**Background**

Owners of older rear-drive cars with coil springs and four control arms fit engines that the car's rear axle cannot bear. They need a rear axle housing with its two shafts that bolts straight in and takes the common 9-inch drop-out gear case. The buyer adds gear case, brakes, oil and paint. The maker is a steel pressing, machining and welding shop. Its lathe takes work up to 650 mm long, and it has no hob for the gear case's splines.

**Goals**

- 1,500 a year, at a works cost under 750 euros.
- Carry 12 kN, half at each wheel, and 3,000 N m in each shaft. Separately, bends pull each tyre sideways with up to 5 kN. Tyres are 680 mm across, centred on the wheel face.
- Mass under 60 kg.
- Upper arms free to tilt 12° each way at the axle.
- Wheel end play under 0.5 mm.
- Either shaft comes out from its wheel side with the gear case in place.
- No oil leaks, in road water, salt and sun.

**Constraints**

- Wheel faces 1,524 mm apart; five 7/16-20 studs on 120.65 mm, spare holes on 114.3 mm, centring on 71.1 mm.
- Brakes: 3.2 mm plate on four 3/8 inch bolts, 90.5 x 50.8 mm, round an 80 mm bearing bore, 63.5 mm inboard of the wheel face.
- Gear case: 228.6 mm ring gear, 30 mm wide, centred 36 mm left of the axle's middle; differential centred 28 mm left; ten 3/8-24 studs, their positions known only to 2 mm; face 46.5 mm ahead of the axle line; 31-tooth, 24/48-pitch, 45° involute splines to ANSI B92.1.
- Car, from the axle's middle (mm to each side / ahead / up): springs 435 / 59 / 36; lower arms 543 / 0 / -102; upper arms, splayed 42°, 110 / 22 / 162; shock absorbers, two holes 19.5 mm apart about 616 / -71 / -132. All on 1/2 inch bolts.
- Nothing more than 140 mm behind the axle line.

The designer's answer:

**What the road and the engine ask**

- Weight: 6 kN at the wheel face, with the spring 327 mm inboard, bends each side by 6 x 327 = 1,962 N m.
- Bend: at the inner tyre, 5 kN x 340 mm adds 1,700 N m, so 3,662 N m in all.
- Full torque: the ground pushes with 2 x 3,000 / 0.34 = 17.6 kN. Moments about the lower arm bolts give each upper arm 17.6 x 238 / (2 x 264 x cos 42°) = 10.7 kN; I take 11 kN. Moments about the upper joints give each lower arm 17.6 x 502 / 264 / 2 = 17 kN.

**Choices that set the layout**

| Question | Taken | Weighed | Why it loses |
|---|---|---|---|
| Centre | two 5 mm pressed halves and a dome | steel casting | needs walls of about 8 mm, so 60% more mass |
| | | box of flat plates | no dies, but a weld at every corner, with its labour and distortion |
| Tube | 76.1 x 4.8 mm | 60.3 x 5 mm | 330 MPa in the bend, against 203 |
| Wheel support | bearing on the shaft | hub with two bearings on a spindle | does not use the 80 mm bore that the brakes are built round |
| Shaft held | at the outer end | clip in the differential | the gear case must be opened |
| Upper arm's end | ball in a barrel | rubber bush | with 14 mm of rubber, 48 mm long, 12° squeezes its ends by 24 x sin 12° = 5 mm, over a third |
| Bearing seats | finished before welding | bored afterwards | the housing is 1,397 mm long and the lathe takes 650 |

**A centre wrapped round the ring gear**

The gear's radius is 114.3 mm, which leaves 25.7 mm behind it for clearance and wall. So the back is a drawn dome that follows the gear and reaches 124.2 mm behind the axle line. It is 81 mm deep over the gear and steps down to 42 mm on the right. Dome and shell clear the gear by 3.5 mm or more.

The two shell halves are symmetrical left to right, so one press die makes both. The cost target decides this: 3,000 pressings a year share one tool. Their shoulders slope at 26° to round necks that close on the tubes.

The gear case bolts to a ring welded to the trimmed front of the shell. Its opening passes the gear with 3.2 mm above and below. The case's reaction of 6,000 N m pulls hardest on the bottom stud: 6,000,000 x 128 / 86,148 = 8.9 kN, where 86,148 mm² is the sum of the squared stud heights.

**Getting the bending out of the tubes**

Taken by the tube alone, 3,662 N m over a section modulus of 18,040 mm³ gives 203 MPa; weight alone gives 109. S355 yields at 355. Each tube runs 117 mm into the centre and is welded at the neck's mouth and again at its inner end. The two welds share the moment as a couple of 3,662 / 0.117 = 31 kN.

**Holding a wheel from outside**

The tapered roller bearing sits between a shoulder on the shaft and a pressed collar. Inward thrust goes to a shoulder in the housing end. Outward pull goes through collar, bearing and the seal's steel case into a 6 mm retainer on four bolts. Seal and bearing stand 3.3 mm proud, so over the brake plate the retainer squeezes them by 0.1 mm. A 24 mm hole in the wheel flange lies on the nuts' circle and lets a socket reach each one. The collar has 0.07 mm of interference and should hold about 15 kN against the 5 kN pull, an estimate to be tested.

**Shafts without a long lathe or a hob**

The shafts measure 720 and 776 mm from wheel face to tip, because the differential lies left of the middle. Each is one 42CrMo4 forging, milled, induction-hardened and ground between centres. The spline root is 31.76 mm across: 16 x 3,000,000 / (π x 31.76³) = 477 MPa in shear. The 35 mm shank has 356 MPa.

In the bend the bearing sees 6 x 82 + 1,700 = 2,190 N m, which fades towards the differential. Where the shank begins, about 2,030 N m is left: 480 MPa in bending. That decides the hardened skin.

The mill cuts the splines with a form cutter ground to the involute, since straight flanks would miss it by up to 0.02 mm. At the pitch circle the involute's radius is 32.81 / 2 x sin 45° = 11.6 mm. The model's flanks are arcs of that radius, within 0.001 mm of the involute.

**Arms, springs and stops**

Each upper arm clamps a 62 mm sleeve through a 43 mm ball, which turns in two preloaded polyurethane sockets. It tilts 15.4° before the sleeve nears the side washer's rim. The lower arm brackets, spring pads and shock brackets are folded 5 mm plate, saddled on the tube. The arm bracket's top also carries the bump stop. Where a web runs on past its folds, round reliefs of 3 mm radius in the laser blank end them: four on each spring pad, and two beside the tube on each arm and shock bracket. A sharp inner corner there could start a crack under the car's weight, first at the rear of the pad, beside the tube.

**Pieces and how they are made**

| Piece | Material | Process and what it asks |
|---|---|---|
| Shell halves | S355, 5 mm | laser blank, press, trim; no undercut, 15 mm corners; vent port drilled and tapped in the upper one after welding |
| Dome | S355, 3 mm | laser blank, two draws, trim; sloping wall, soft radii |
| Mounting ring | S355, 15 mm | laser; face ground to 14.5 mm after welding, stud holes drilled |
| Tubes | S355 tube | saw; drill the left one under the vent |
| Housing ends | S355 billet | turn, mill |
| Arm brackets | S355, 5 mm | laser, form in a die |
| Spring pads, shock brackets | S355, S235, 5 mm | laser, press brake; the shock bracket's holes lie within 2 mm of its bends, so they are drilled after folding |
| Joint stands, name plate | S355 8 mm, DC01 2 mm | laser |
| Barrels | S355 tube | turn, drill, tap |
| Balls | 16MnCr5 | turn, harden, grind |
| Sockets | TPU | injection-mould; even walls |
| Side washers | stainless 304, 5 mm | laser |
| Bump stops | EPDM | mould on a bought stud |
| Shafts | 42CrMo4 | forge, mill, harden, grind |
| Wheel studs | 23MnB4 | cold-head, harden |
| Retainers | S235, 6 mm | laser, zinc-plate |
| Collars | C45 | turn, grind |

Bearings, seals, gear case studs, T-bolts, nuts, snap rings, grease nipples and vent are bought. The housing leaves in bare steel for the buyer to paint, which also saves cost.

**Order of assembly**

1. Lay the tubes in the lower half, close the upper half on them, and weld.
2. Weld on ring and dome, then brackets, pads, stands, barrels and name plate. True the gasket face.
3. Straighten the cold housing. Clamp the finished housing ends on an alignment bar and weld them last. Their register has 0.5 mm of play a side, so the bar alone sets the seats in line.
4. Press in the case studs with sealant, then test for leaks. Fit vent, bump stops and upper joints.
5. Build up each shaft with studs, retainer, seal, bearing and collar. Put in the T-bolts, slide in the shafts and run the nuts up snug. The buyer draws the shafts to fit the brake plates, and only then tightens the nuts.

**Check against the brief**

The model that follows does not yet have the larger bearing seats asked for below. They hold up its release.

| Target | Verdict |
|---|---|
| Cost, at 1,500 a year | not costed; the shared die, sawn tube, cut plate and bare finish serve it, but the sum must be set against 750 euros before release |
| 12 kN | to be tested; tube 109 MPa, spring pad estimated at 150 MPa |
| 3,000 N m a shaft | to be tested; 477 MPa at the spline root, without its notch effect, which must be worked out first, as must the joint stands under 11 kN and the lower arm brackets under 17 kN |
| 5 kN sideways | to be tested; 480 MPa in a turning shank needs a set depth of hardening and a fatigue test; the tube's 203 MPa has yet to be reckoned for fatigue at its welds |
| Under 60 kg | met, about 50 kg |
| 12° of tilt | met, 15.4° |
| End play under 0.5 mm | to be gauged; at nominal sizes the cup has no float, so only the bearing's own play is left, but the tolerances of seal, bearing, seat depth and brake plate must be added up against the 0.1 mm squeeze |
| Shaft out from outside | not yet met: the nuts are reached through the flange, but the cup binds in a drawn-in seat until that is enlarged as below |
| No leaks; water, salt, sun | to be tested; bare steel rusts until the buyer paints it |
| Wheel pattern and width | met: circles of 120.65 and 114.3 mm, register 71.1 mm, faces 2 x 762 = 1,524 mm apart |
| Brake face and bore | bolts and 63.5 mm met; bore missed: welding may draw the 80.03 mm seat in by about 0.1 mm, which is to be gauged. At 79.93 mm the 80 mm cup no longer slides in, so the seat must be turned larger, at each depth by the draw that trial welds show there: 0.1 mm too much at the mouth would leave the 80.2 mm seal only 0.07 mm of grip |
| Gear case face and studs | face met, 32 + 14.5 = 46.5 mm ahead; studs to be checked against a case or its gasket before the drill jig is made; the case needs 0.5 mm |
| Involute splines | met in form: count, pitch, angle and involute flanks hold; the form cutter is a special tool to pay for |
| Suspension points | met, each drawn within 1 mm of its place |
| 140 mm behind | met, 124 mm |

One trade-off remains: milling splines is slower than hobbing or rolling them, and the costing must include that time.

design.py (build123d, millimetres) builds the pieces and their assembly, and ends with product, the parts list, where each made piece names the folder of its shop programs. Its other words: bodies: what moves as one, the first standing still; joins: how the copies of a body hold; joints: a tree, each at 0 in the pose drawn; flexible: thin and springy; order: each copy with the way it comes from, and how far; show: about six seconds of the product at work; stands: false if it is held, hung or bolted down; mounted: what a wall, door or bench holds; hosted: borne by the machine named in part_of; part_of: the larger machine; carries: the load of its use; yearly: how many are made in a year; spec: the ratings, loads, sizes and flows of such a product.

FILE: design.py
"""Bolt-in rear axle housing with shafts, 9-inch type. In the axle's own frame, +x is the car's right and +y its front."""
from functools import cache
from math import atan2, cos, degrees, pi, radians, sin, sqrt, tan

from build123d import *


# Whole axle. The weld beads along its seams are not drawn
AXIS_Z = 149
FLANGE_X = 762  # 60 inch over the wheel faces
BRAKE_SPACE = 63.5
CHAMFER = 1
TUBE_D = 76.1  # the stock size next to 3 inch
TUBE_WALL = 4.8
TUBE_R = TUBE_D / 2
TUBE_START = 175  # the inner end is welded to the centre's front and rear walls, so two welds share the bending

# Centre: two pressed halves round an oval, with shoulders that slope down to the necks
SHELL_T, DOME_T, SEAM_GAP = 5, 3, 0.15  # walls and the root gap of the seam
SHELL_END, OVAL_X, SHELL_R, SHOULDER_ANGLE, BLEND_R = 292, 22, 141, 26, 60
NECK_PLAY = 0.15  # the halves close on the tubes, and the seam takes up their scatter
NECK_R = TUBE_R + NECK_PLAY + SHELL_T
CORNER_R, CORNER_GROWS = 15, (90, 275)
REAR_OPENING_R = 116
DOME_R, DOME_RIM_R, DOME_DEPTH, DOME_WALL_ANGLE = 117, 131, 81, 76  # dome and shell clear the ring gear by 3.5 or more
CROWN_R, KNUCKLE_R, DOME_ROOT_R = 135, 45, 6
STEP_X, STEP_DEPTH, STEP_ANGLE, STEP_ROOT_R, STEP_EDGE_R = 30, 42, 40, 14, 20

RING_T, RING_Y, RING_PLAY, RING_OVAL_X, RING_OPENING_R = 14.5, 32, 0.2, 12, 124
CASE_STUDS = [(x, s * z) for x, z in ((0, 128), (81, 108), (-81, 108), (132, 41), (-132, 41)) for s in (1, -1)]
CASE_STUD_HOLE, CASE_STUD_L, CASE_HEAD_D, CASE_HEAD_FLAT = 10.5, 38, 16, 6
GEAR_X, GEAR_WAY = -36, (44, 235)  # the way in for the 228.6 mm ring gear

# Housing end: late large-bearing pattern, 80 mm bore, 3/8 inch bolts on 3.563 x 2 inch
END_X = FLANGE_X - BRAKE_SPACE
END_L, END_BODY_D, END_FLANGE_D, END_FLANGE_T = 40, 92, 128, 8
END_PEAK, END_PEAK_R, END_FLAT_ANGLE = 51, 50, 11
BORE_D, BACK_BORE_D = 80.03, 67  # the cup slides in only until welding draws the seat in, so trial welds must still set a larger bore; the seat is finished first, and the end is welded on an alignment bar
TUBE_SEAT_D, TUBE_SEAT_L = TUBE_D + 1, 4  # register for the tube, with play for the alignment bar
TUBE_L = END_X - END_L + TUBE_SEAT_L - TUBE_START
BOLT_GRID, BOLT_D, BOLT_PITCH, BOLT_HOLE, BOLT_L = (90.5, 50.8), 9.525, 25.4 / 24, 9.8, 35
RETAINER_T = 6  # 1/4 inch plate is not stocked
RETAINER_W, RETAINER_SIDE, RETAINER_PEAK, RETAINER_BORE, RETAINER_HOLE = 116, 36, 49, 69, 10.5
BRAKE_PLATE_GAP = 3.3  # over the buyer's 1/8 inch brake plate the retainer squeezes seal and cup by 0.1; until then the nuts are only snug
BEARING_BORE, BEARING_D, BEARING_W = 39.69, 80, 22.1  # Set 20
SEAL_D, SEAL_W, COLLAR_D, COLLAR_W = 80.2, 11, 54, 14  # the seal is tight in the bore
BORE_DEPTH = SEAL_W + BEARING_W - BRAKE_PLATE_GAP

# Shafts, each one forging, measured from the wheel face: 5 on 4.75 inch, spare holes 5 on 4.5 inch, 2.8 inch brake register
FLANGE_D, FLANGE_T, REGISTER_D, REGISTER_H = 158, 11, 71.1, 11
HUB_D, HUB_Z, HUB_FILLET, LAND_D, ROOT_R = 82, -15, 14, 50.8, 1.5
STUD_CIRCLE, STUD_HOLE, SPARE_CIRCLE, SPARE_HOLE, SPARE_ANGLE, HOLE_CHAMFER = 120.65, 12, 114.3, 13.5, 22, 0.5
ACCESS_D, ACCESS_R, ACCESS_ANGLE = 24, 52, 25  # on the circle of the retainer's nuts, for a 9/16 inch socket
SEAL_Z = BRAKE_PLATE_GAP - BRAKE_SPACE
SHOULDER_Z = SEAL_Z - SEAL_W
COLLAR_Z = SHOULDER_Z - BEARING_W
JOURNAL_D, JOURNAL_END, SHANK_D, SHANK_START = BEARING_BORE + 0.03, -112, 35, -132
COLLAR_BORE = JOURNAL_D - 0.07  # both ground; holds 15 kN against a side pull of 5
SHAFT_L = {-1: 720, 1: 776}  # the differential lies left of the middle
CENTRE_D, CENTRE_L, CENTRE_CONE = 4, 10, 8
# Side-gear spline to ANSI B92.1: 31 teeth, 24/48 pitch, 45 degrees, fillet root, for a space of 1.874
SPLINE_TEETH, SPLINE_D, SPLINE_L, SPLINE_LAND, SHANK_TAPER = 31, 33.8, 46, 58, 6
SPLINE_PITCH_D, SPLINE_TOOTH, SPLINE_ROOT_R = SPLINE_TEETH * 25.4 / 24, 1.8, 0.57
RUN_OUT_R = 30  # there is no hob: the mill's form cutter is ground to the involute
SHAFT_TURN = {-1: 203, 1: -54}
STUD_D, STUD_PITCH, STUD_L, STUD_HEAD_D, STUD_HEAD_H = 11.11, 1.27, 46, 18, 4  # 7/16-20
KNURL_L, STUD_SHOULDER_L = 10, 13  # the knurl ends inside the flange; the plain shoulder enters the drum's or rotor's 1/2 inch hole
KNURL_D = STUD_HOLE + 0.08

# Folded brackets; heights run from the tube's axis to the outside of the web
PLATE_T, SEAT_TILT = 5, 6
FOLD, SHOCK_FOLD = 2.5 * PLATE_T, 2 * PLATE_T  # outside radii in S355 and in S235
RELIEF_R = 3  # no sharp inner corner where the web runs on past a fold
SADDLE_R = TUBE_R + 0.1
BRACKET_HOLE = 13  # for 1/2 inch bolts
PAD_X, PAD_W, PAD_H, PAD_REAR, PAD_FRONT = 435, 104, 42.3, 8, 105
PAD_BEND, PAD_HOLE_Y = (26, 89), 55
ARM_X, ARM_W, ARM_H, ARM_TOE, ARM_REAR, ARM_BEND = 544, 71, 39.5, 8, 16.5, (41, 87)
ARM_PIVOT, ARM_FOOT_R, ARM_HEEL = (11, -101), 30, (-35, -26)
BUMP_AT, BUMP_HOLE = (9, 67), 9
SHOCK_X, SHOCK_W, SHOCK_LEAN, SHOCK_BEND, SHOCK_SIDE = 616, 56, 11.5, (-157, -20), 23
SHOCK_H = TUBE_R + PLATE_T
SHOCK_HOLE_Y, SHOCK_HOLE_PITCH = -144, 19.5

# Upper joints, for 1/2 inch bolts
JOINT_AT, JOINT_SPLAY = (110, 22, 162), 42
BARREL_D, BARREL_L, BARREL_BORE, LIP_D = 60, 48, 52, 47
CLIP_Z, CLIP_T, GROOVE_D, GROOVE_W = 19, 2, 55, 2.15  # DIN 472, 52 x 2
WASHER_BORE = 35.5
WASHER_T = 5  # not to dish under the socket's thrust
SLEEVE_D, SLEEVE_L, SLEEVE_BORE, SLEEVE_FILLET = 24, 62, 12.8, 1.5  # at full tilt the arm's fork still clears the barrel
BALL_D, GREASE_GAP, SOCKET_SQUEEZE, JOINT_TILT = 43, 2, 0.4, 15.4
SOCKET_GROOVE_R, SOCKET_GROOVE_W, SOCKET_GROOVE_H = 22.3, 2, 3.5
NIPPLE_ANGLE, NIPPLE_THREAD, NIPPLE_L = 136, 6, 3.5
STAND_T, STAND_FOOT, STAND_TOP, STAND_NOSE = 8, (-72, 15), (-37, 14), (33, -22)

# Small parts
BUMP_D, BUMP_H = 41, 38
BUMP_STUD_D, BUMP_STUD_L, BUMP_DISC_D, BUMP_DISC_T = 8, 16, 37, 3  # the rubber is bonded to the stud's disc, which the nut clamps
# The vent's taper thread, R 1/8, seals in a parallel Rp 1/8 port (ISO 7-1); it is drawn without its taper
VENT_X, VENT_THREAD, VENT_PITCH, VENT_L, VENT_BORE = -277, 9.73, 25.4 / 28, 8, 4
VENT_STAND_OFF, VENT_WAY = 1.5, 13  # the thread wedges in the neck's wall alone, over a clear hole in the tube
TAG_X, TAG_L, TAG_W, TAG_T, TAG_ANGLE = 346, 68, 30, 2, 6

BASE = (Align.CENTER, Align.CENTER, Align.MIN)
HANG = (Align.CENTER, Align.CENTER, Align.MAX)


def nearest(builder, *points):
    """The corner next to each point."""
    return [builder.vertices().sort_by_distance(p)[0] for p in points]


def oval(r, x=OVAL_X):
    return SlotCenterToCenter(2 * x, 2 * r, mode=Mode.PRIVATE)


def ridge(x, inset=0):
    """Height of the shell's back at x, or of a line that runs inset below it."""
    a, r, u = radians(SHOULDER_ANGLE), SHELL_R - inset, max(abs(x) - OVAL_X, 0)
    to_neck = (SHELL_R - NECK_R * cos(a)) / sin(a) + BLEND_R * tan(a / 2) - u
    if u < r * sin(a):
        return sqrt(r**2 - u**2)
    if to_neck > (BLEND_R + inset) * sin(a):
        return (r - u * sin(a)) / cos(a)
    return NECK_R + BLEND_R - sqrt((BLEND_R + inset) ** 2 - max(to_neck, 0) ** 2)


@cache
def shell_form(inset, reach=SHELL_END + 20, skirt=10):
    """The solid inside one skin of a shell half. Its corners grow until the section is the round neck."""
    with BuildPart() as form:
        for k in range(-20, 21):
            x = reach * k / 20
            grown = min(max((abs(x) - CORNER_GROWS[0]) / (CORNER_GROWS[1] - CORNER_GROWS[0]), 0), 1)
            r = CORNER_R + (NECK_R - 1 - CORNER_R) * sin(radians(90 * grown)) ** 2
            side, flat, top, low = NECK_R - inset, NECK_R - r, ridge(x, inset), ridge(x, r)
            with BuildSketch(Plane.YZ.offset(x)):
                with BuildLine():
                    Polyline((-side, low), (-side, -skirt), (side, -skirt), (side, low))
                    for s in (1, -1):
                        Bezier((s * side, low), (s * side, top), (s * flat, top), weights=[1, sqrt(0.5), 1])
                    Line((flat, top), (-flat, top))
                make_face()
        loft()
    return form.part


@cache
def make_lower_shell():
    with BuildPart() as shell:
        add(shell_form(0))
        with Locations((0, 0, SEAM_GAP / 2)):
            Box(2 * SHELL_END, 4 * NECK_R, 2 * SHELL_R, align=BASE, mode=Mode.INTERSECT)
        add(shell_form(SHELL_T), mode=Mode.SUBTRACT)
        with BuildSketch(Plane.XZ):
            add(oval(REAR_OPENING_R))
        extrude(amount=2 * NECK_R, mode=Mode.SUBTRACT)
        with BuildSketch(Plane.XZ.offset(-RING_Y)):  # the ring lies on the trimmed edge, above and below
            add(oval(SHELL_R + RING_PLAY, RING_OVAL_X))
        extrude(amount=-NECK_R, mode=Mode.SUBTRACT)
    return shell.part


def make_upper_shell():
    with BuildPart() as shell:
        add(make_lower_shell())
        with Locations((VENT_X, 0)):
            Cylinder(VENT_THREAD / 2, 2 * NECK_R, align=BASE, mode=Mode.SUBTRACT)
    return shell.part


def dome_form(inset, rim_r=DOME_RIM_R):
    """The solid inside one skin of the dome, on a plinth. The step leaves a bulge over the ring gear."""
    rim_z = DOME_T - inset
    with BuildPart() as form:
        with BuildSketch(Plane.XZ.shift_origin((OVAL_X, 0, 0))) as section:
            with Locations((0, DOME_DEPTH - CROWN_R)):
                Circle(CROWN_R - inset)
            Trapezoid(2 * (DOME_R - inset / sin(radians(DOME_WALL_ANGLE))), DOME_DEPTH, DOME_WALL_ANGLE,
                      align=(Align.CENTER, Align.MIN), mode=Mode.INTERSECT)
            fillet(section.vertices().filter_by_position(Axis.Y, 1, DOME_DEPTH - 10), KNUCKLE_R - inset)
            with Locations((0, rim_z)):
                Rectangle(2 * rim_r, 10, align=(Align.CENTER, Align.MAX))
            split(bisect_by=Plane.YZ)
            fillet(nearest(section, (DOME_R - inset, rim_z)), DOME_ROOT_R + inset)
        revolve(axis=Axis((OVAL_X, 0, 0), (0, 0, 1)))
        split(bisect_by=Plane.YZ.offset(OVAL_X))
        extrude(form.faces().sort_by(Axis.X)[0], amount=OVAL_X)
        mirror(about=Plane.YZ)
        root = Vector(STEP_X - inset * tan(radians(STEP_ANGLE / 2)), STEP_DEPTH - inset)
        with BuildSketch(Plane.XZ) as step:
            Polygon(root, root + (2 * DOME_R, 0), root + Vector(-DOME_R, 0).rotate(Axis.Z, -STEP_ANGLE) + (3 * DOME_R, 0),
                    root + Vector(-DOME_R, 0).rotate(Axis.Z, -STEP_ANGLE), align=None)
            fillet(nearest(step, root), STEP_ROOT_R + inset)
        extrude(amount=DOME_R, both=True, mode=Mode.SUBTRACT)
        fillet(form.edges(Select.LAST).filter_by(Axis.Y, reverse=True), STEP_EDGE_R - inset)
    return form.part


def make_dome():
    with BuildPart() as dome:
        add(dome_form(0))
        split(bisect_by=Plane.XY)
        add(dome_form(DOME_T), mode=Mode.SUBTRACT)
    return dome.part


def make_mounting_ring():
    with BuildSketch() as opening:
        Circle(RING_OPENING_R)
        Rectangle(2 * RING_OPENING_R, GEAR_WAY[1], mode=Mode.INTERSECT)
        with Locations((GEAR_X, 0)):
            RectangleRounded(*GEAR_WAY, 4)
    with BuildPart() as ring:
        with BuildSketch():
            add(oval(SHELL_R, RING_OVAL_X))
            add(opening.sketch, mode=Mode.SUBTRACT)
        extrude(amount=RING_T)
        with Locations(*CASE_STUDS):
            Hole(CASE_STUD_HOLE / 2)
    return ring.part


def make_right_tube():
    with BuildPart() as tube:
        with BuildSketch():
            Circle(TUBE_R)
            Circle(TUBE_R - TUBE_WALL, mode=Mode.SUBTRACT)
        extrude(amount=TUBE_L)
    return tube.part


def make_left_tube():
    with BuildPart() as tube:
        add(make_right_tube())
        with BuildSketch(Plane.XZ), Locations((0, -VENT_X - TUBE_START)):
            Circle(VENT_WAY / 2)
        extrude(amount=-TUBE_D, mode=Mode.SUBTRACT)
    return tube.part


def gable(half_w, peak, side, peak_r):
    """An outline with upright sides and a rounded peak above and below."""
    with BuildSketch() as outline:
        Polygon((half_w, side), (0, peak), (-half_w, side), (-half_w, -side), (0, -peak), (half_w, -side), align=None)
        fillet(outline.vertices().filter_by_position(Axis.X, -1, 1), peak_r)
    return outline.sketch


def end_outline():
    return gable(END_FLANGE_D / 2 + 1, END_PEAK, END_PEAK - (END_FLANGE_D / 2 + 1) * tan(radians(END_FLAT_ANGLE)), END_PEAK_R)


def make_housing_end():
    with BuildPart() as end:
        with BuildSketch():
            Circle(END_FLANGE_D / 2)
            add(end_outline(), mode=Mode.INTERSECT)
        extrude(amount=-END_FLANGE_T)
        Cylinder(END_BODY_D / 2, END_L, align=HANG)
        CounterBoreHole(BACK_BORE_D / 2, BORE_D / 2, BORE_DEPTH)
        with Locations((0, 0, -END_L)):
            Cylinder(TUBE_SEAT_D / 2, TUBE_SEAT_L, align=BASE, mode=Mode.SUBTRACT)
        rims = end.edges().filter_by(GeomType.CIRCLE)
        chamfer([rims.group_by(Axis.Z)[0].sort_by(SortBy.RADIUS)[-1], rims.group_by(Axis.Z)[-1].sort_by(SortBy.RADIUS)[0]], CHAMFER)
        with GridLocations(*BOLT_GRID, 2, 2):
            Hole(BOLT_HOLE / 2)
    return end.part


def make_retainer():
    with BuildPart() as plate:
        with BuildSketch() as outline:
            add(gable(RETAINER_W / 2, RETAINER_PEAK, RETAINER_SIDE, 40))
            fillet([v for v in outline.vertices() if abs(v.X) > RETAINER_W / 3], 6)
            Circle(RETAINER_BORE / 2, mode=Mode.SUBTRACT)
            with GridLocations(*BOLT_GRID, 2, 2):
                Circle(RETAINER_HOLE / 2, mode=Mode.SUBTRACT)
        extrude(amount=RETAINER_T)
    return plate.part


def flange_holes(hand):
    """(diameter, circle's radius, count, first angle) of the stud holes, the spare holes and the socket hole."""
    return [(STUD_HOLE, STUD_CIRCLE / 2, 5, 0), (SPARE_HOLE, SPARE_CIRCLE / 2, 5, hand * SPARE_ANGLE),
            (ACCESS_D, ACCESS_R, 1, -hand * ACCESS_ANGLE)]


def shaft_section(hand):
    tip = -SHAFT_L[hand]
    with BuildSketch() as section:
        Polygon((0, REGISTER_H), (0, tip), (SPLINE_D / 2, tip), (SPLINE_D / 2, tip + SPLINE_LAND), (SHANK_D / 2, tip + SPLINE_LAND + SHANK_TAPER),
                (SHANK_D / 2, SHANK_START), (JOURNAL_D / 2, JOURNAL_END), (JOURNAL_D / 2, SHOULDER_Z), (LAND_D / 2, SHOULDER_Z),
                (LAND_D / 2, HUB_Z), (HUB_D / 2, HUB_Z), (HUB_D / 2, -FLANGE_T), (FLANGE_D / 2, -FLANGE_T),
                (FLANGE_D / 2, 0), (REGISTER_D / 2, 0), (REGISTER_D / 2, REGISTER_H), align=None)
        fillet(nearest(section, (LAND_D / 2, HUB_Z)), HUB_FILLET)
        fillet(nearest(section, (JOURNAL_D / 2, SHOULDER_Z), (HUB_D / 2, -FLANGE_T)), ROOT_R)
        fillet(nearest(section, (REGISTER_D / 2, 0)), CHAMFER)
        chamfer(nearest(section, (REGISTER_D / 2, REGISTER_H), (FLANGE_D / 2, 0), (FLANGE_D / 2, -FLANGE_T), (LAND_D / 2, SHOULDER_Z),
                        (SPLINE_D / 2, tip)), CHAMFER)
    return section.sketch


def spline_groove():
    """At +y, with a round root. Each flank is an arc about a point of the base circle, within 0.001 of the involute."""
    r = SPLINE_PITCH_D / 2 * sin(radians(45))  # the base circle's radius and, at 45 degrees, the flanks' too
    a = radians(45) + pi / SPLINE_TEETH - SPLINE_TOOTH / SPLINE_PITCH_D
    x, y = r * sin(a), r * cos(a)
    rise = sqrt((r + SPLINE_ROOT_R) ** 2 - x**2)
    root, low, high = y + rise - SPLINE_ROOT_R, y + rise * r / (r + SPLINE_ROOT_R), SPLINE_D / 2 + 0.2
    flank = lambda s, h: (s * (x - sqrt(r**2 - (h - y) ** 2)), h)
    with BuildPart() as groove:
        with BuildSketch(Plane.XY.offset(SPLINE_L)):
            with BuildLine():
                for s in (1, -1):
                    ThreePointArc(flank(s, low), flank(s, (low + high) / 2), flank(s, high))
                ThreePointArc(flank(1, low), (0, root), flank(-1, low))
                Line(flank(1, high), flank(-1, high))
            make_face()
        extrude(amount=-(SPLINE_L + 1))
        # The cutter's rim leaves an arc at the inner end
        revolve(groove.faces().sort_by(Axis.Z)[-1], axis=Axis((0, root + RUN_OUT_R, SPLINE_L), (-1, 0, 0)), revolution_arc=30)
    return groove.part


def make_shaft(hand):
    groove, tip = spline_groove(), -SHAFT_L[hand]
    with BuildPart() as shaft:
        with BuildSketch(Plane.XZ):
            add(shaft_section(hand))
        revolve()
        for d, *circle in flange_holes(hand):
            with PolarLocations(*circle):
                CounterSinkHole(d / 2, d / 2 + HOLE_CHAMFER, counter_sink_angle=90)
        with Locations(Pos(0, 0, REGISTER_H), Pos(0, 0, tip) * Rot(180, 0, 0)):
            CounterSinkHole(CENTRE_D / 2, CENTRE_CONE / 2, CENTRE_L, 90)
        with Locations((0, 0, tip)), PolarLocations(0, SPLINE_TEETH):
            add(groove, mode=Mode.SUBTRACT)
    return shaft.part


def make_left_shaft():
    return make_shaft(-1)


def make_right_shaft():
    return make_shaft(1)


def make_lock_collar():
    with BuildPart() as collar:
        Cylinder(COLLAR_D / 2, COLLAR_W, align=HANG)
        Hole(COLLAR_BORE / 2)
        chamfer(collar.edges().filter_by(GeomType.CIRCLE), CHAMFER)
    return collar.part


def make_wheel_stud():
    with BuildPart() as stud:
        with BuildSketch(Plane.XZ) as section:
            Polygon((0, -STUD_HEAD_H), (STUD_HEAD_D / 2, -STUD_HEAD_H), (STUD_HEAD_D / 2, 0), (KNURL_D / 2, 0),
                    (KNURL_D / 2, STUD_SHOULDER_L), (STUD_D / 2, STUD_SHOULDER_L + 1), (STUD_D / 2, STUD_L), (0, STUD_L), align=None)
            chamfer(nearest(section, (STUD_HEAD_D, -STUD_HEAD_H), (STUD_D, STUD_L)), CHAMFER)
        revolve()
    return stud.part


def channel(width, height, bend, web, cheeks, fold=FOLD):
    """A plate folded to a U along y: the web on top, and a cheek at -x and at +x."""
    with BuildPart() as plate:
        with BuildSketch(Plane.XY.offset(height)):
            add(web)
        extrude(amount=-PLATE_T)
        for side, cheek in zip((-1, 1), cheeks):
            with BuildSketch(Plane.YZ.offset(side * width / 2)):
                add(cheek)
            extrude(amount=PLATE_T, dir=(-side, 0, 0))
            with BuildSketch(Plane.XZ.offset(-bend[0])), Locations((side * (width / 2 - fold), height - fold)):
                Circle(fold)
                Circle(fold - PLATE_T, mode=Mode.SUBTRACT)
                Rectangle(fold, fold, align=(Align.MIN if side > 0 else Align.MAX, Align.MIN), mode=Mode.INTERSECT)
            extrude(amount=bend[1] - bend[0], dir=(0, 1, 0))
    return plate.part

def make_spring_pad():
    flat, top = PAD_W / 2 - FOLD, PAD_H - FOLD
    with BuildSketch() as web:
        with BuildLine():
            Polyline((-flat, PAD_BEND[1]), (-flat, PAD_REAR), (flat, PAD_REAR), (flat, PAD_BEND[1]))
            ThreePointArc((flat, PAD_BEND[1]), (0, PAD_FRONT), (-flat, PAD_BEND[1]))
        make_face()
        with Locations((0, sum(PAD_BEND) / 2)), GridLocations(2 * flat, PAD_BEND[1] - PAD_BEND[0] + 2 * RELIEF_R, 2, 2):
            Circle(RELIEF_R, mode=Mode.SUBTRACT)
        with Locations((0, PAD_HOLE_Y)):
            Circle(BRACKET_HOLE / 2, mode=Mode.SUBTRACT)
    with BuildSketch() as cheek:
        Polygon((PAD_BEND[0], top), (PAD_BEND[0], 0), (TUBE_R + 5, 0), (PAD_BEND[1], top - 2), (PAD_BEND[1], top), align=None)
        Circle(SADDLE_R, mode=Mode.SUBTRACT)
    return channel(PAD_W, PAD_H, PAD_BEND, web.sketch, [cheek.sketch] * 2)

def make_arm_bracket(hand):
    """Toed in toward the car's front, so the tube crosses it at a slant."""
    flat, top, slant = ARM_W / 2 - FOLD, ARM_H - FOLD, -hand * tan(radians(ARM_TOE))
    with BuildSketch() as web:
        Polygon((-flat, ARM_REAR - flat * slant), (flat, ARM_REAR + flat * slant), (flat, ARM_BEND[1]), (-flat, ARM_BEND[1]), align=None)
        with Locations((0, ARM_BEND[0] - RELIEF_R)), GridLocations(2 * flat, 0, 2, 1):
            Circle(RELIEF_R, mode=Mode.SUBTRACT)
        with Locations((hand * BUMP_AT[0], BUMP_AT[1])):
            Circle(BUMP_HOLE / 2, mode=Mode.SUBTRACT)
    cheeks = []
    for side in (-1, 1):
        tube_y = side * (ARM_W - PLATE_T) / 2 * slant
        with BuildSketch() as cheek:
            with BuildLine():
                foot = CenterArc(ARM_PIVOT, ARM_FOOT_R, 192, 150)
                Polyline(foot @ 1, (ARM_BEND[1], top), (ARM_BEND[0], top), (tube_y + TUBE_R + 3, 0), (tube_y, 0), ARM_HEEL, foot @ 0)
            make_face()
            with Locations((tube_y, 0)):
                SlotCenterToCenter(1.5, 2 * SADDLE_R, mode=Mode.SUBTRACT)
            with Locations(ARM_PIVOT):
                Circle(BRACKET_HOLE / 2, mode=Mode.SUBTRACT)
        cheeks.append(cheek.sketch)
    return channel(ARM_W, ARM_H, ARM_BEND, web.sketch, cheeks)


def make_left_arm_bracket():
    return make_arm_bracket(-1)


def make_right_arm_bracket():
    return make_arm_bracket(1)


def make_shock_bracket():
    (foot, neck), flat, top, edge = SHOCK_BEND, SHOCK_W / 2 - SHOCK_FOLD, SHOCK_H - SHOCK_FOLD, SHOCK_H - SHOCK_SIDE
    with BuildSketch() as web:
        Rectangle(2 * flat, -foot, align=(Align.CENTER, Align.MAX))
        with Locations((0, neck + RELIEF_R)), GridLocations(2 * flat, 0, 2, 1):
            Circle(RELIEF_R, mode=Mode.SUBTRACT)
        with Locations((0, SHOCK_HOLE_Y)), GridLocations(SHOCK_HOLE_PITCH, 0, 2, 1):
            Circle(BRACKET_HOLE / 2, mode=Mode.SUBTRACT)
    with BuildSketch() as cheek:
        Polygon((foot, top), (foot, edge), (-62, edge), (-42, 0), (neck, 0), (neck, top), align=None)
        fillet(nearest(cheek, (-62, edge)), 25)
        fillet(nearest(cheek, (foot, edge)), 5)
        Circle(SADDLE_R, mode=Mode.SUBTRACT)
    return channel(SHOCK_W, SHOCK_H, SHOCK_BEND, web.sketch, [cheek.sketch] * 2, SHOCK_FOLD)


def make_joint_stand():
    """About the barrel's axis. It stands aslant on the shoulder, and the weld fills the lower side of its foot."""
    a = radians(JOINT_SPLAY)
    inner_x = JOINT_AT[0] - STAND_T / 2 * cos(a)
    on_shell = lambda s: (s, ridge(inner_x + s * sin(a)) - JOINT_AT[2] + 0.1)
    crest = (OVAL_X + SHELL_R * sin(radians(SHOULDER_ANGLE)) - inner_x) / sin(a)
    rear, front = map(on_shell, STAND_FOOT)
    with BuildPart() as stand:
        with BuildSketch() as outline:
            with BuildLine():
                ThreePointArc(rear, on_shell((STAND_FOOT[0] + crest) / 2), on_shell(crest))
                Polyline(on_shell(crest), front, STAND_NOSE, (STAND_NOSE[0], -10), (0, 0), (-20, STAND_TOP[1] + 2), STAND_TOP,
                         (rear[0], rear[1] + 4), rear)
            make_face()
            fillet(nearest(outline, STAND_TOP, STAND_NOSE), 8)
            Circle(BARREL_D / 2 + 0.1, mode=Mode.SUBTRACT)
        extrude(amount=STAND_T / 2, both=True)
    return stand.part


def make_joint_barrel():
    """A lip closes the inboard end, and a snap ring the other."""
    with BuildPart() as barrel:
        Cylinder(BARREL_D / 2, BARREL_L)
        with Locations((0, 0, BARREL_L / 2)):
            CounterBoreHole(LIP_D / 2, BARREL_BORE / 2, BARREL_L / 2 + CLIP_Z)
        ends = barrel.edges().filter_by(GeomType.CIRCLE).group_by(Axis.Z)
        chamfer(ends[0] + ends[-1], CHAMFER)
        with Locations((0, 0, CLIP_Z + CLIP_T)):
            Cylinder(GROOVE_D / 2, GROOVE_W, align=HANG, mode=Mode.SUBTRACT)
        with BuildSketch(Plane.YZ):
            Circle(NIPPLE_THREAD / 2)
        extrude(amount=BARREL_D, mode=Mode.SUBTRACT)
    return barrel.part


def make_joint_ball():
    with BuildPart() as ball:
        with BuildSketch(Plane.XZ) as section:
            Circle(BALL_D / 2)
            Rectangle(SLEEVE_D, SLEEVE_L)
            split(bisect_by=Plane.YZ.offset(SLEEVE_BORE / 2))
            fillet(nearest(section, (SLEEVE_D / 2, BALL_D / 2), (SLEEVE_D / 2, -BALL_D / 2)), SLEEVE_FILLET)
            chamfer(nearest(section, (SLEEVE_D / 2, SLEEVE_L), (SLEEVE_D / 2, -SLEEVE_L)), CHAMFER)
        revolve()
    return ball.part


def make_socket():
    """Half a seat of hard polyurethane, tight on the ball. The ring groove evens out the wall."""
    back, outer, mouth = CLIP_Z - WASHER_T, BARREL_BORE / 2, WASHER_BORE / 2
    with BuildPart() as socket:
        with BuildSketch(Plane.XZ):
            Polygon((mouth - 0.4, GREASE_GAP / 2), (outer, GREASE_GAP / 2), (outer - 0.3, back), (mouth, back), align=None)
            Circle(BALL_D / 2 - SOCKET_SQUEEZE, mode=Mode.SUBTRACT)
            with Locations((SOCKET_GROOVE_R, back)):
                Trapezoid(SOCKET_GROOVE_W, SOCKET_GROOVE_H, 86, rotation=180, align=(Align.CENTER, Align.MIN), mode=Mode.SUBTRACT)
        revolve()
    return socket.part


def make_side_washer():
    with BuildPart() as washer:
        Cylinder(BARREL_BORE / 2 - 0.3, WASHER_T, align=HANG)
        Hole(WASHER_BORE / 2)
    return washer.part


def make_bump_stud():
    with BuildPart() as stud:
        Cylinder(BUMP_DISC_D / 2, BUMP_DISC_T, align=BASE)
        Cylinder(BUMP_STUD_D / 2, BUMP_STUD_L, align=HANG)
    return stud.part


def bump_form():
    with BuildPart() as form:
        with BuildSketch(Plane.XZ):
            with BuildLine():
                Bezier((BUMP_D / 2, 0), (BUMP_D / 2 - 0.5, 20), (12, BUMP_H), (0, BUMP_H))
                Polyline((0, BUMP_H), (0, 0), (BUMP_D / 2, 0))
            make_face()
        revolve()
    return form.part


def make_bump_stop():
    with BuildPart() as stop:
        add(bump_form())
        add(make_bump_stud(), mode=Mode.SUBTRACT)
    return stop.part


def make_name_plate():
    with BuildPart() as plate:
        with BuildSketch():
            RectangleRounded(TAG_L, TAG_W, 4)
            RectangleRounded(TAG_L + 12, 12, 2)
        extrude(amount=TAG_T)
    return plate.part


# Bought parts, by their outsides: no rollers, lips or springs

def make_ring(outer, inner, width):
    with BuildPart() as ring:
        Cylinder(outer / 2, width, align=HANG)
        Hole(inner / 2)
    return ring.part


def make_bearing_cone():
    with BuildPart() as cone:
        add(make_ring(60, BEARING_BORE, BEARING_W))
        chamfer(cone.edges().filter_by(GeomType.CIRCLE).group_by(SortBy.RADIUS)[0], 1.6)
    return cone.part


def make_bearing_cup():
    with BuildPart() as cup:
        add(make_ring(BEARING_D, 60.2, BEARING_W))
        chamfer(cup.edges().filter_by(GeomType.CIRCLE).group_by(SortBy.RADIUS)[-1], 1)
    return cup.part


def make_oil_seal():
    with BuildPart() as seal:
        add(make_ring(SEAL_D, LAND_D, SEAL_W))
        with Locations((0, 0, -SEAL_W)):
            Cylinder(34, 3, align=BASE, mode=Mode.SUBTRACT)
        add(make_ring(58, 54, 1.5), mode=Mode.SUBTRACT)
    return seal.part


def make_t_bolt():
    with BuildPart() as bolt:
        with BuildSketch():
            RectangleRounded(11, 20, 1.5)
        extrude(amount=-5)
        Cylinder(BOLT_D / 2, BOLT_L, align=BASE)
        chamfer(bolt.edges().sort_by(Axis.Z)[-1], 0.8)
    return bolt.part


def make_nut(across_flats, thread, height, crown=0):
    with BuildPart() as nut:
        with BuildSketch():
            RegularPolygon(across_flats / 2, 6, major_radius=False)
        extrude(amount=height)
        Cone(across_flats / 2 + height, across_flats / 2, height, align=BASE, mode=Mode.INTERSECT)
        if crown:
            Cylinder(across_flats / 2 - 0.4, height + crown, align=BASE)
        Hole(thread / 2)
    return nut.part


def make_case_stud():
    with BuildPart() as stud:
        Cylinder(CASE_HEAD_D / 2, 3.5, align=HANG)
        split(bisect_by=Plane.YZ.offset(CASE_HEAD_FLAT), keep=Keep.BOTTOM)
        Cylinder(CASE_STUD_HOLE / 2 + 0.04, RING_T - 0.5, align=BASE)  # knurl
        Cylinder(BOLT_D / 2, CASE_STUD_L, align=BASE)
    return stud.part


def make_snap_ring():
    with BuildPart() as ring:
        with BuildSketch():
            Circle(GROOVE_D / 2)
            Circle(23.5, mode=Mode.SUBTRACT)
            Polygon((0, 0), (BARREL_D, -20), (BARREL_D, 20), align=None, mode=Mode.SUBTRACT)
            with PolarLocations(22.8, 2, -21, 84):
                Circle(3)
                Circle(1.25, mode=Mode.SUBTRACT)
        extrude(amount=CLIP_T)
    return ring.part


def make_grease_nipple():
    with BuildPart() as nipple:
        with BuildSketch():
            RegularPolygon(3.5, 6, major_radius=False)
        extrude(amount=3)
        Cylinder(NIPPLE_THREAD / 2, NIPPLE_L, align=HANG)
        Cylinder(2, 6, align=BASE)
        with Locations((0, 0, 6.5)):
            Sphere(3)
        Hole(0.75)
    return nipple.part


def make_vent():
    with BuildPart() as vent:
        with BuildSketch():
            RegularPolygon(5.5, 6, major_radius=False)
        extrude(amount=6.5)
        Cylinder(VENT_THREAD / 2, VENT_L, align=HANG)
        Cylinder(4, 22.5, align=BASE)
        Hole(VENT_BORE / 2)
    return vent.part


def make_vent_collar():
    with BuildPart() as collar:
        add(make_ring(18, 8, 4))
        fillet(collar.edges().filter_by(GeomType.CIRCLE).group_by(SortBy.RADIUS)[-1], 1.5)
    return collar.part


def make_vent_cap():
    with BuildPart() as cap:
        Cylinder(5, 13, align=BASE)
        fillet(cap.edges().sort_by(Axis.Z)[-1], 3)
        Cylinder(4, 10, align=BASE, mode=Mode.SUBTRACT)
        Box(9, 2, 10, align=BASE, mode=Mode.SUBTRACT)  # air ways
    return cap.part


# Places; each list runs left, right
HANDS = (-1, 1)
AXLE = Pos(0, 0, AXIS_Z) * Rot(0, 0, -90)
RIGHT, FRONT, UP = (axis.direction for axis in (AXLE.x_axis, AXLE.y_axis, AXLE.z_axis))
WHEELS = [AXLE * Plane((h * FLANGE_X, 0, 0), (0, h, 0), (h, 0, 0)).location for h in HANDS]
SHAFTS = [w * Rot(0, 0, SHAFT_TURN[h]) for w, h in zip(WHEELS, HANDS)]
ARMS = [AXLE * Pos(h * ARM_X, 0, 0) * Rot(-SEAT_TILT, 0, 0) * Rot(0, 0, h * ARM_TOE) for h in HANDS]
BUMPS = [a * Pos(h * BUMP_AT[0], BUMP_AT[1], ARM_H) for a, h in zip(ARMS, HANDS)]
JOINTS = [AXLE * Pos(h * JOINT_AT[0], *JOINT_AT[1:]) * Rot(0, 0, 90 - h * JOINT_SPLAY) * Rot(90, 0, 0) for h in HANDS]
BARRELS = [j * Rot(0, 0, NIPPLE_ANGLE) * Rot(90 - h * 90, 0, 0) for j, h in zip(JOINTS, HANDS)]
JOINT_SIDES = [b * Rot(0, turn, 0) for b in BARRELS for turn in (0, 180)]
RING = AXLE * Pos(0, RING_Y, 0) * Rot(-90, 0, 0)
NIPPLES = [b * Rot(0, 90, 0) * Pos(0, 0, BARREL_D / 2) for b in BARRELS]
VENT = AXLE * Pos(VENT_X, 0, NECK_R + VENT_STAND_OFF)
BOLTS = [w * p * Rot(0, 0, degrees(atan2(p.position.Y, p.position.X))) for w in WHEELS for p in GridLocations(*BOLT_GRID, 2, 2)]

if __name__ == "__main__":
    assembly = Compound(children=[
        AXLE * make_upper_shell(),  # Upper shell-1
        AXLE * Rot(0, 180, 0) * make_lower_shell(),  # Lower shell-1
        AXLE * Pos(0, -NECK_R, 0) * Rot(90, 0, 0) * make_dome(),  # Dome-1
        RING * make_mounting_ring(),  # Mounting ring-1
        WHEELS[0] * Pos(0, 0, TUBE_START - FLANGE_X) * make_left_tube(),  # Left tube-1
        WHEELS[1] * Pos(0, 0, TUBE_START - FLANGE_X) * make_right_tube(),  # Right tube-1
        *[w * Pos(0, 0, -BRAKE_SPACE) * make_housing_end() for w in WHEELS],  # Housing end
        ARMS[0] * make_left_arm_bracket(),  # Left arm bracket-1
        ARMS[1] * make_right_arm_bracket(),  # Right arm bracket-1
        *[AXLE * Pos(h * PAD_X, 0, 0) * Rot(-SEAT_TILT, 0, 0) * make_spring_pad() for h in HANDS],  # Spring pad
        *[AXLE * Pos(h * SHOCK_X, 0, 0) * Rot(90 - SHOCK_LEAN, 0, 0) * make_shock_bracket() for h in HANDS],  # Shock bracket
        AXLE * Rot(90 - TAG_ANGLE, 0, 0) * Pos(TAG_X, 0, TUBE_R) * make_name_plate(),  # Name plate-1
        *[j * make_joint_stand() for j in JOINTS],  # Joint stand
        *[b * make_joint_barrel() for b in BARRELS],  # Joint barrel
        *[j * make_joint_ball() for j in JOINTS],  # Joint ball
        *[s * make_socket() for s in JOINT_SIDES],  # Socket
        *[s * Pos(0, 0, CLIP_Z) * make_side_washer() for s in JOINT_SIDES],  # Side washer
        *[b * Pos(0, 0, CLIP_Z) * Rot(0, 0, h * 64) * make_snap_ring() for b, h in zip(BARRELS, HANDS)],  # Snap ring
        *[p * make_grease_nipple() for p in NIPPLES],  # Grease nipple
        *[b * make_bump_stop() for b in BUMPS],  # Bump stop
        *[b * make_bump_stud() for b in BUMPS],  # Bump stud
        *[b * Pos(0, 0, -PLATE_T) * Rot(180, 0, 0) * make_nut(13, BUMP_STUD_D, 6.8, 2.4) for b in BUMPS],  # Bump nut
        VENT * make_vent(),  # Vent-1
        VENT * Pos(0, 0, 10.5) * make_vent_collar(),  # Vent collar-1
        VENT * Pos(0, 0, 13.5) * make_vent_cap(),  # Vent cap-1
        *[RING * Pos(x, z) * Rot(0, 0, degrees(atan2(z, x))) * make_case_stud() for x, z in CASE_STUDS],  # Case stud
        SHAFTS[0] * make_left_shaft(),  # Left shaft-1
        SHAFTS[1] * make_right_shaft(),  # Right shaft-1
        *[s * p * Pos(0, 0, -FLANGE_T) * make_wheel_stud() for s in SHAFTS for p in PolarLocations(STUD_CIRCLE / 2, 5)],  # Wheel stud
        *[w * Pos(0, 0, SEAL_Z) * make_retainer() for w in WHEELS],  # Retainer
        *[w * Pos(0, 0, SEAL_Z) * make_oil_seal() for w in WHEELS],  # Oil seal
        *[w * Pos(0, 0, SHOULDER_Z) * make_bearing_cone() for w in WHEELS],  # Bearing cone
        *[w * Pos(0, 0, SHOULDER_Z) * make_bearing_cup() for w in WHEELS],  # Bearing cup
        *[w * Pos(0, 0, COLLAR_Z) * make_lock_collar() for w in WHEELS],  # Lock collar
        *[b * Pos(0, 0, -BRAKE_SPACE - END_FLANGE_T) * make_t_bolt() for b in BOLTS],  # T-bolt
        *[b * Pos(0, 0, SEAL_Z + RETAINER_T) * make_nut(14.3, BOLT_D, 8.3) for b in BOLTS],  # Retainer nut
    ])


def made(name, material, finish="steel"):
    return {name: {"folder": name.lower().replace(" ", "_"), "material": material, "finish": finish}}


def thread(male, d, pitch, start, end):
    return [{"male": male, "d": d, "pitch": pitch, "from": [0, 0, start], "to": [0, 0, end]}]


def copies(name, side, count=1):
    """The copies of a piece on one side: 0 left, 1 right."""
    return [f"{name}-{side * count + i + 1}" for i in range(count)]


def put(copy, way, travel):
    return {"put": [copy], "from": way, "travel": travel}


S235, S355 = "mild steel S235", "structural steel S355"
CRMO = "alloy steel 42CrMo4"
BEARING = "tapered roller wheel bearing Set 20, 39.69 x 80 x 22.1"
BREATHER = "axle breather R 1/8 with collar and cap"
bodies, joints, joins, frame_steps, end_steps, fitting_steps = {"housing": []}, [], [], [], [], []
for k, (h, side) in enumerate(zip(HANDS, ("Left", "Right"))):
    one = lambda name: f"{name}-{k + 1}"
    tube, arm, shaft = (f"{side} {name}-1" for name in ("tube", "arm bracket", "shaft"))
    out = RIGHT * h
    wheel, ball, studs = f"{side.lower()} shaft", f"{side.lower()} joint", copies("Wheel stud", k, 5)
    bolt_axis, mouth = JOINTS[k].z_axis.direction, BARRELS[k].z_axis.direction
    bodies[wheel] = [shaft, one("Bearing cone"), one("Lock collar"), *studs]
    bodies[ball] = [one("Joint ball")]
    joints += [
        {"name": wheel, "type": "hinge", "on": "housing", "moves": wheel, "at": WHEELS[k].position, "axis": RIGHT},
        {"name": ball, "type": "ball", "on": "housing", "moves": ball, "at": JOINTS[k].position, "axis": bolt_axis,
         "range": {"tilt": [-JOINT_TILT, JOINT_TILT], "lean": [-JOINT_TILT, JOINT_TILT], "turn": [-180, 180]},
         "holds_by": [copies("Socket", k, 2)[0], one("Joint ball")]}]
    # MIG welds
    joins += [[tube, other, "weld"] for other in ("Upper shell-1", "Lower shell-1", arm, *map(one, ("Housing end", "Spring pad", "Shock bracket")))]
    joins += [[one("Joint stand"), other, "weld"] for other in ("Upper shell-1", one("Joint barrel"))]
    joins += [[shaft, other, "press"] for other in bodies[wheel][1:]]
    joins += [[one("Oil seal"), one("Housing end"), "press"], [one("Bump stop"), one("Bump stud"), "overmould"]]
    joins += [[one("Snap ring"), one("Joint barrel"), "snap"]]
    frame_steps += [
        put(one("Spring pad"), FRONT + UP, 60), put(arm, out, 200), put(one("Shock bracket"), -FRONT, 60),
        put(one("Joint stand"), UP, 60), put(one("Joint barrel"), bolt_axis, 60)]
    end_steps += [put(one("Housing end"), out, 30)]  # welded last, on an alignment bar, with one 4 mm fillet
    washers, sockets = (copies(name, k, 2) for name in ("Side washer", "Socket"))
    seat = BUMPS[k].z_axis.direction
    fitting_steps += [
        *[put(piece, mouth, 70) for piece in (washers[1], sockets[1], one("Joint ball"), sockets[0], washers[0], one("Snap ring"))],
        put(one("Grease nipple"), NIPPLES[k].z_axis.direction, 20),
        {"group": one("bumper"), "steps": [{"put": [one("Bump stud")]}, put(one("Bump stop"), seat, 20)]},
        put("@" + one("bumper"), seat, 40), put(one("Bump nut"), -seat, 20),
        {"group": wheel, "steps": [
            {"put": [shaft]}, {"put": studs, "from": -out, "travel": 50},
            *[{"put": list(map(one, names)), "from": -out, "travel": SHAFT_L[h]}
              for names in (["Retainer"], ["Oil seal"], ["Bearing cone", "Bearing cup"], ["Lock collar"])]]},
        *[{"put": [bolt], "path": [-out * (BOLT_L + 1), place.x_axis.direction * 150]} for bolt, place in zip(copies("T-bolt", k, 4), BOLTS[4 * k:])],
        put("@" + wheel, out, SHAFT_L[h]),
        {"put": copies("Retainer nut", k, 4), "from": out, "travel": 20}]

product = {
    "name": "Rear axle housing with shafts",
    "yearly": 1500,
    "part_of": "car",
    "stands": False,
    "mounted": ["Spring pad-1", "Spring pad-2"],  # the car rests here on springs, and guides the axle by four arms

    "pieces": {
        # The housing is sold in bare steel; the buyer paints it, name plate and all, before it goes on the road
        **made("Upper shell", S355), **made("Lower shell", S355), **made("Dome", S355), **made("Mounting ring", S355),
        **made("Left tube", S355), **made("Right tube", S355), **made("Housing end", S355),
        **made("Left arm bracket", S355), **made("Right arm bracket", S355), **made("Spring pad", S355), **made("Shock bracket", S235),
        **made("Name plate", "steel DC01"), **made("Joint stand", S355), **made("Joint barrel", S355),
        **made("Joint ball", "case-hardening steel 16MnCr5"), **made("Socket", "TPU", "black plastic"),
        **made("Side washer", "stainless steel 304", "stainless steel"), **made("Bump stop", "rubber EPDM", "black rubber"),
        **made("Left shaft", CRMO), **made("Right shaft", CRMO),
        **made("Wheel stud", "bolt steel 23MnB4", "blackened steel"),
        **made("Retainer", S235, "yellow zinc"), **made("Lock collar", "steel C45"),
        "Snap ring": {"bought": "circlip DIN 472 52x2", "material": "spring steel", "finish": "blackened steel", "flexible": True},
        "Grease nipple": {"bought": "grease nipple DIN 71412 M6x1, short", "material": "steel", "finish": "yellow zinc", "threads": thread(True, NIPPLE_THREAD, 1, 0, -NIPPLE_L)},
        "Bump stud": {"bought": "buffer stud M8 x 16 on a disc 37 x 3, primed for bonding", "material": "steel", "finish": "zinc steel",
                      "threads": thread(True, BUMP_STUD_D, 1.25, -2, -BUMP_STUD_L)},
        "Bump nut": {"bought": "ISO7040 M8"},
        "Vent": {"bought": BREATHER, "material": "brass", "finish": "brass", "threads": thread(True, VENT_THREAD, VENT_PITCH, 0, -VENT_L)},
        "Vent collar": {"bought": BREATHER, "material": "PA6", "finish": "yellow plastic"},
        "Vent cap": {"bought": BREATHER, "material": "rubber CR", "finish": "black rubber"},  # bears both the weather and oil mist
        # Pressed in with sealant, since the holes open into the sump
        "Case stud": {"bought": "knurled press-in stud 3/8-24 x 1-1/2, clipped head", "material": "steel", "finish": "blackened steel",
                      "threads": thread(True, BOLT_D, BOLT_PITCH, RING_T + 2, CASE_STUD_L), "hosted": True},
        "Oil seal": {"bought": "steel-cased shaft seal 50.8 x 80 x 11, NBR", "material": "rubber NBR", "finish": "black rubber"},
        "Bearing cone": {"bought": BEARING, "material": "steel", "finish": "steel"},
        "Bearing cup": {"bought": BEARING, "material": "steel", "finish": "steel"},
        "T-bolt": {"bought": "T-bolt 3/8-24 x 1-3/8", "material": "steel", "finish": "blackened steel", "threads": thread(True, BOLT_D, BOLT_PITCH, 12, BOLT_L)},
        "Retainer nut": {"bought": "all-metal lock nut 3/8-24", "material": "steel", "finish": "zinc steel", "threads": thread(False, BOLT_D, BOLT_PITCH, 0, 8.3)},
    },
    "bodies": bodies,
    "joints": joints,
    "joins": [
        ["Upper shell-1", "Lower shell-1", "weld"], ["Name plate-1", "Right tube-1", "weld"],  # the plate by two TIG tacks
        *[[half, other, "weld"] for half in ("Upper shell-1", "Lower shell-1") for other in ("Dome-1", "Mounting ring-1")],
        *[[stud, "Mounting ring-1", "press"] for stud in copies("Case stud", 0, 10)], *joins],
    "order": [
        {"put": ["Lower shell-1"]}, put("Left tube-1", UP, 60), put("Right tube-1", UP, 60), put("Upper shell-1", UP, 150),
        put("Mounting ring-1", FRONT, 40), put("Dome-1", -FRONT, 40), *frame_steps, put("Name plate-1", -FRONT, 20), *end_steps,
        *[{"put": [stud], "path": [-FRONT * (CASE_STUD_L + 4), UP * z - RIGHT * x, FRONT * 100]} for stud, (x, z) in zip(copies("Case stud", 0, 10), CASE_STUDS)],
        {"put": ["Vent-1", "Vent collar-1", "Vent cap-1"], "from": UP, "travel": 20}, *fitting_steps],

    "show": [
        {"move": {"left shaft": -360, "right shaft": -360}, "seconds": 2, "steady": True},
        {"move": {"left shaft": -540, "right shaft": -720, "left joint.tilt": JOINT_TILT, "right joint.tilt": JOINT_TILT}, "seconds": 1.5, "steady": True},
        {"move": {"left shaft": -900, "right shaft": -900, "left joint.tilt": -JOINT_TILT, "right joint.tilt": -JOINT_TILT}, "seconds": 1.5, "steady": True},
        {"move": {"left shaft": -1080, "right shaft": -1080, "left joint.tilt": 0, "right joint.tilt": 0}, "seconds": 1, "steady": True}],
    "carries": [{"on": ["Left shaft-1", "Right shaft-1"], "newtons": 12000, "way": UP}],
    "spec": {
        "grams": 50000,
        "mates": [[f"{side} shaft-1", f"PCD {STUD_CIRCLE}"] for side in ("Left", "Right")],
        "loads": [*[{"joint": f"{side} shaft", "newton_metres": 3000} for side in ("left", "right")],
                  *[{"on": f"Joint ball-{k + 1}", "newtons": 11000, "way": j.x_axis.direction} for k, j in enumerate(JOINTS)]]},  # each upper arm's pull at that torque
}
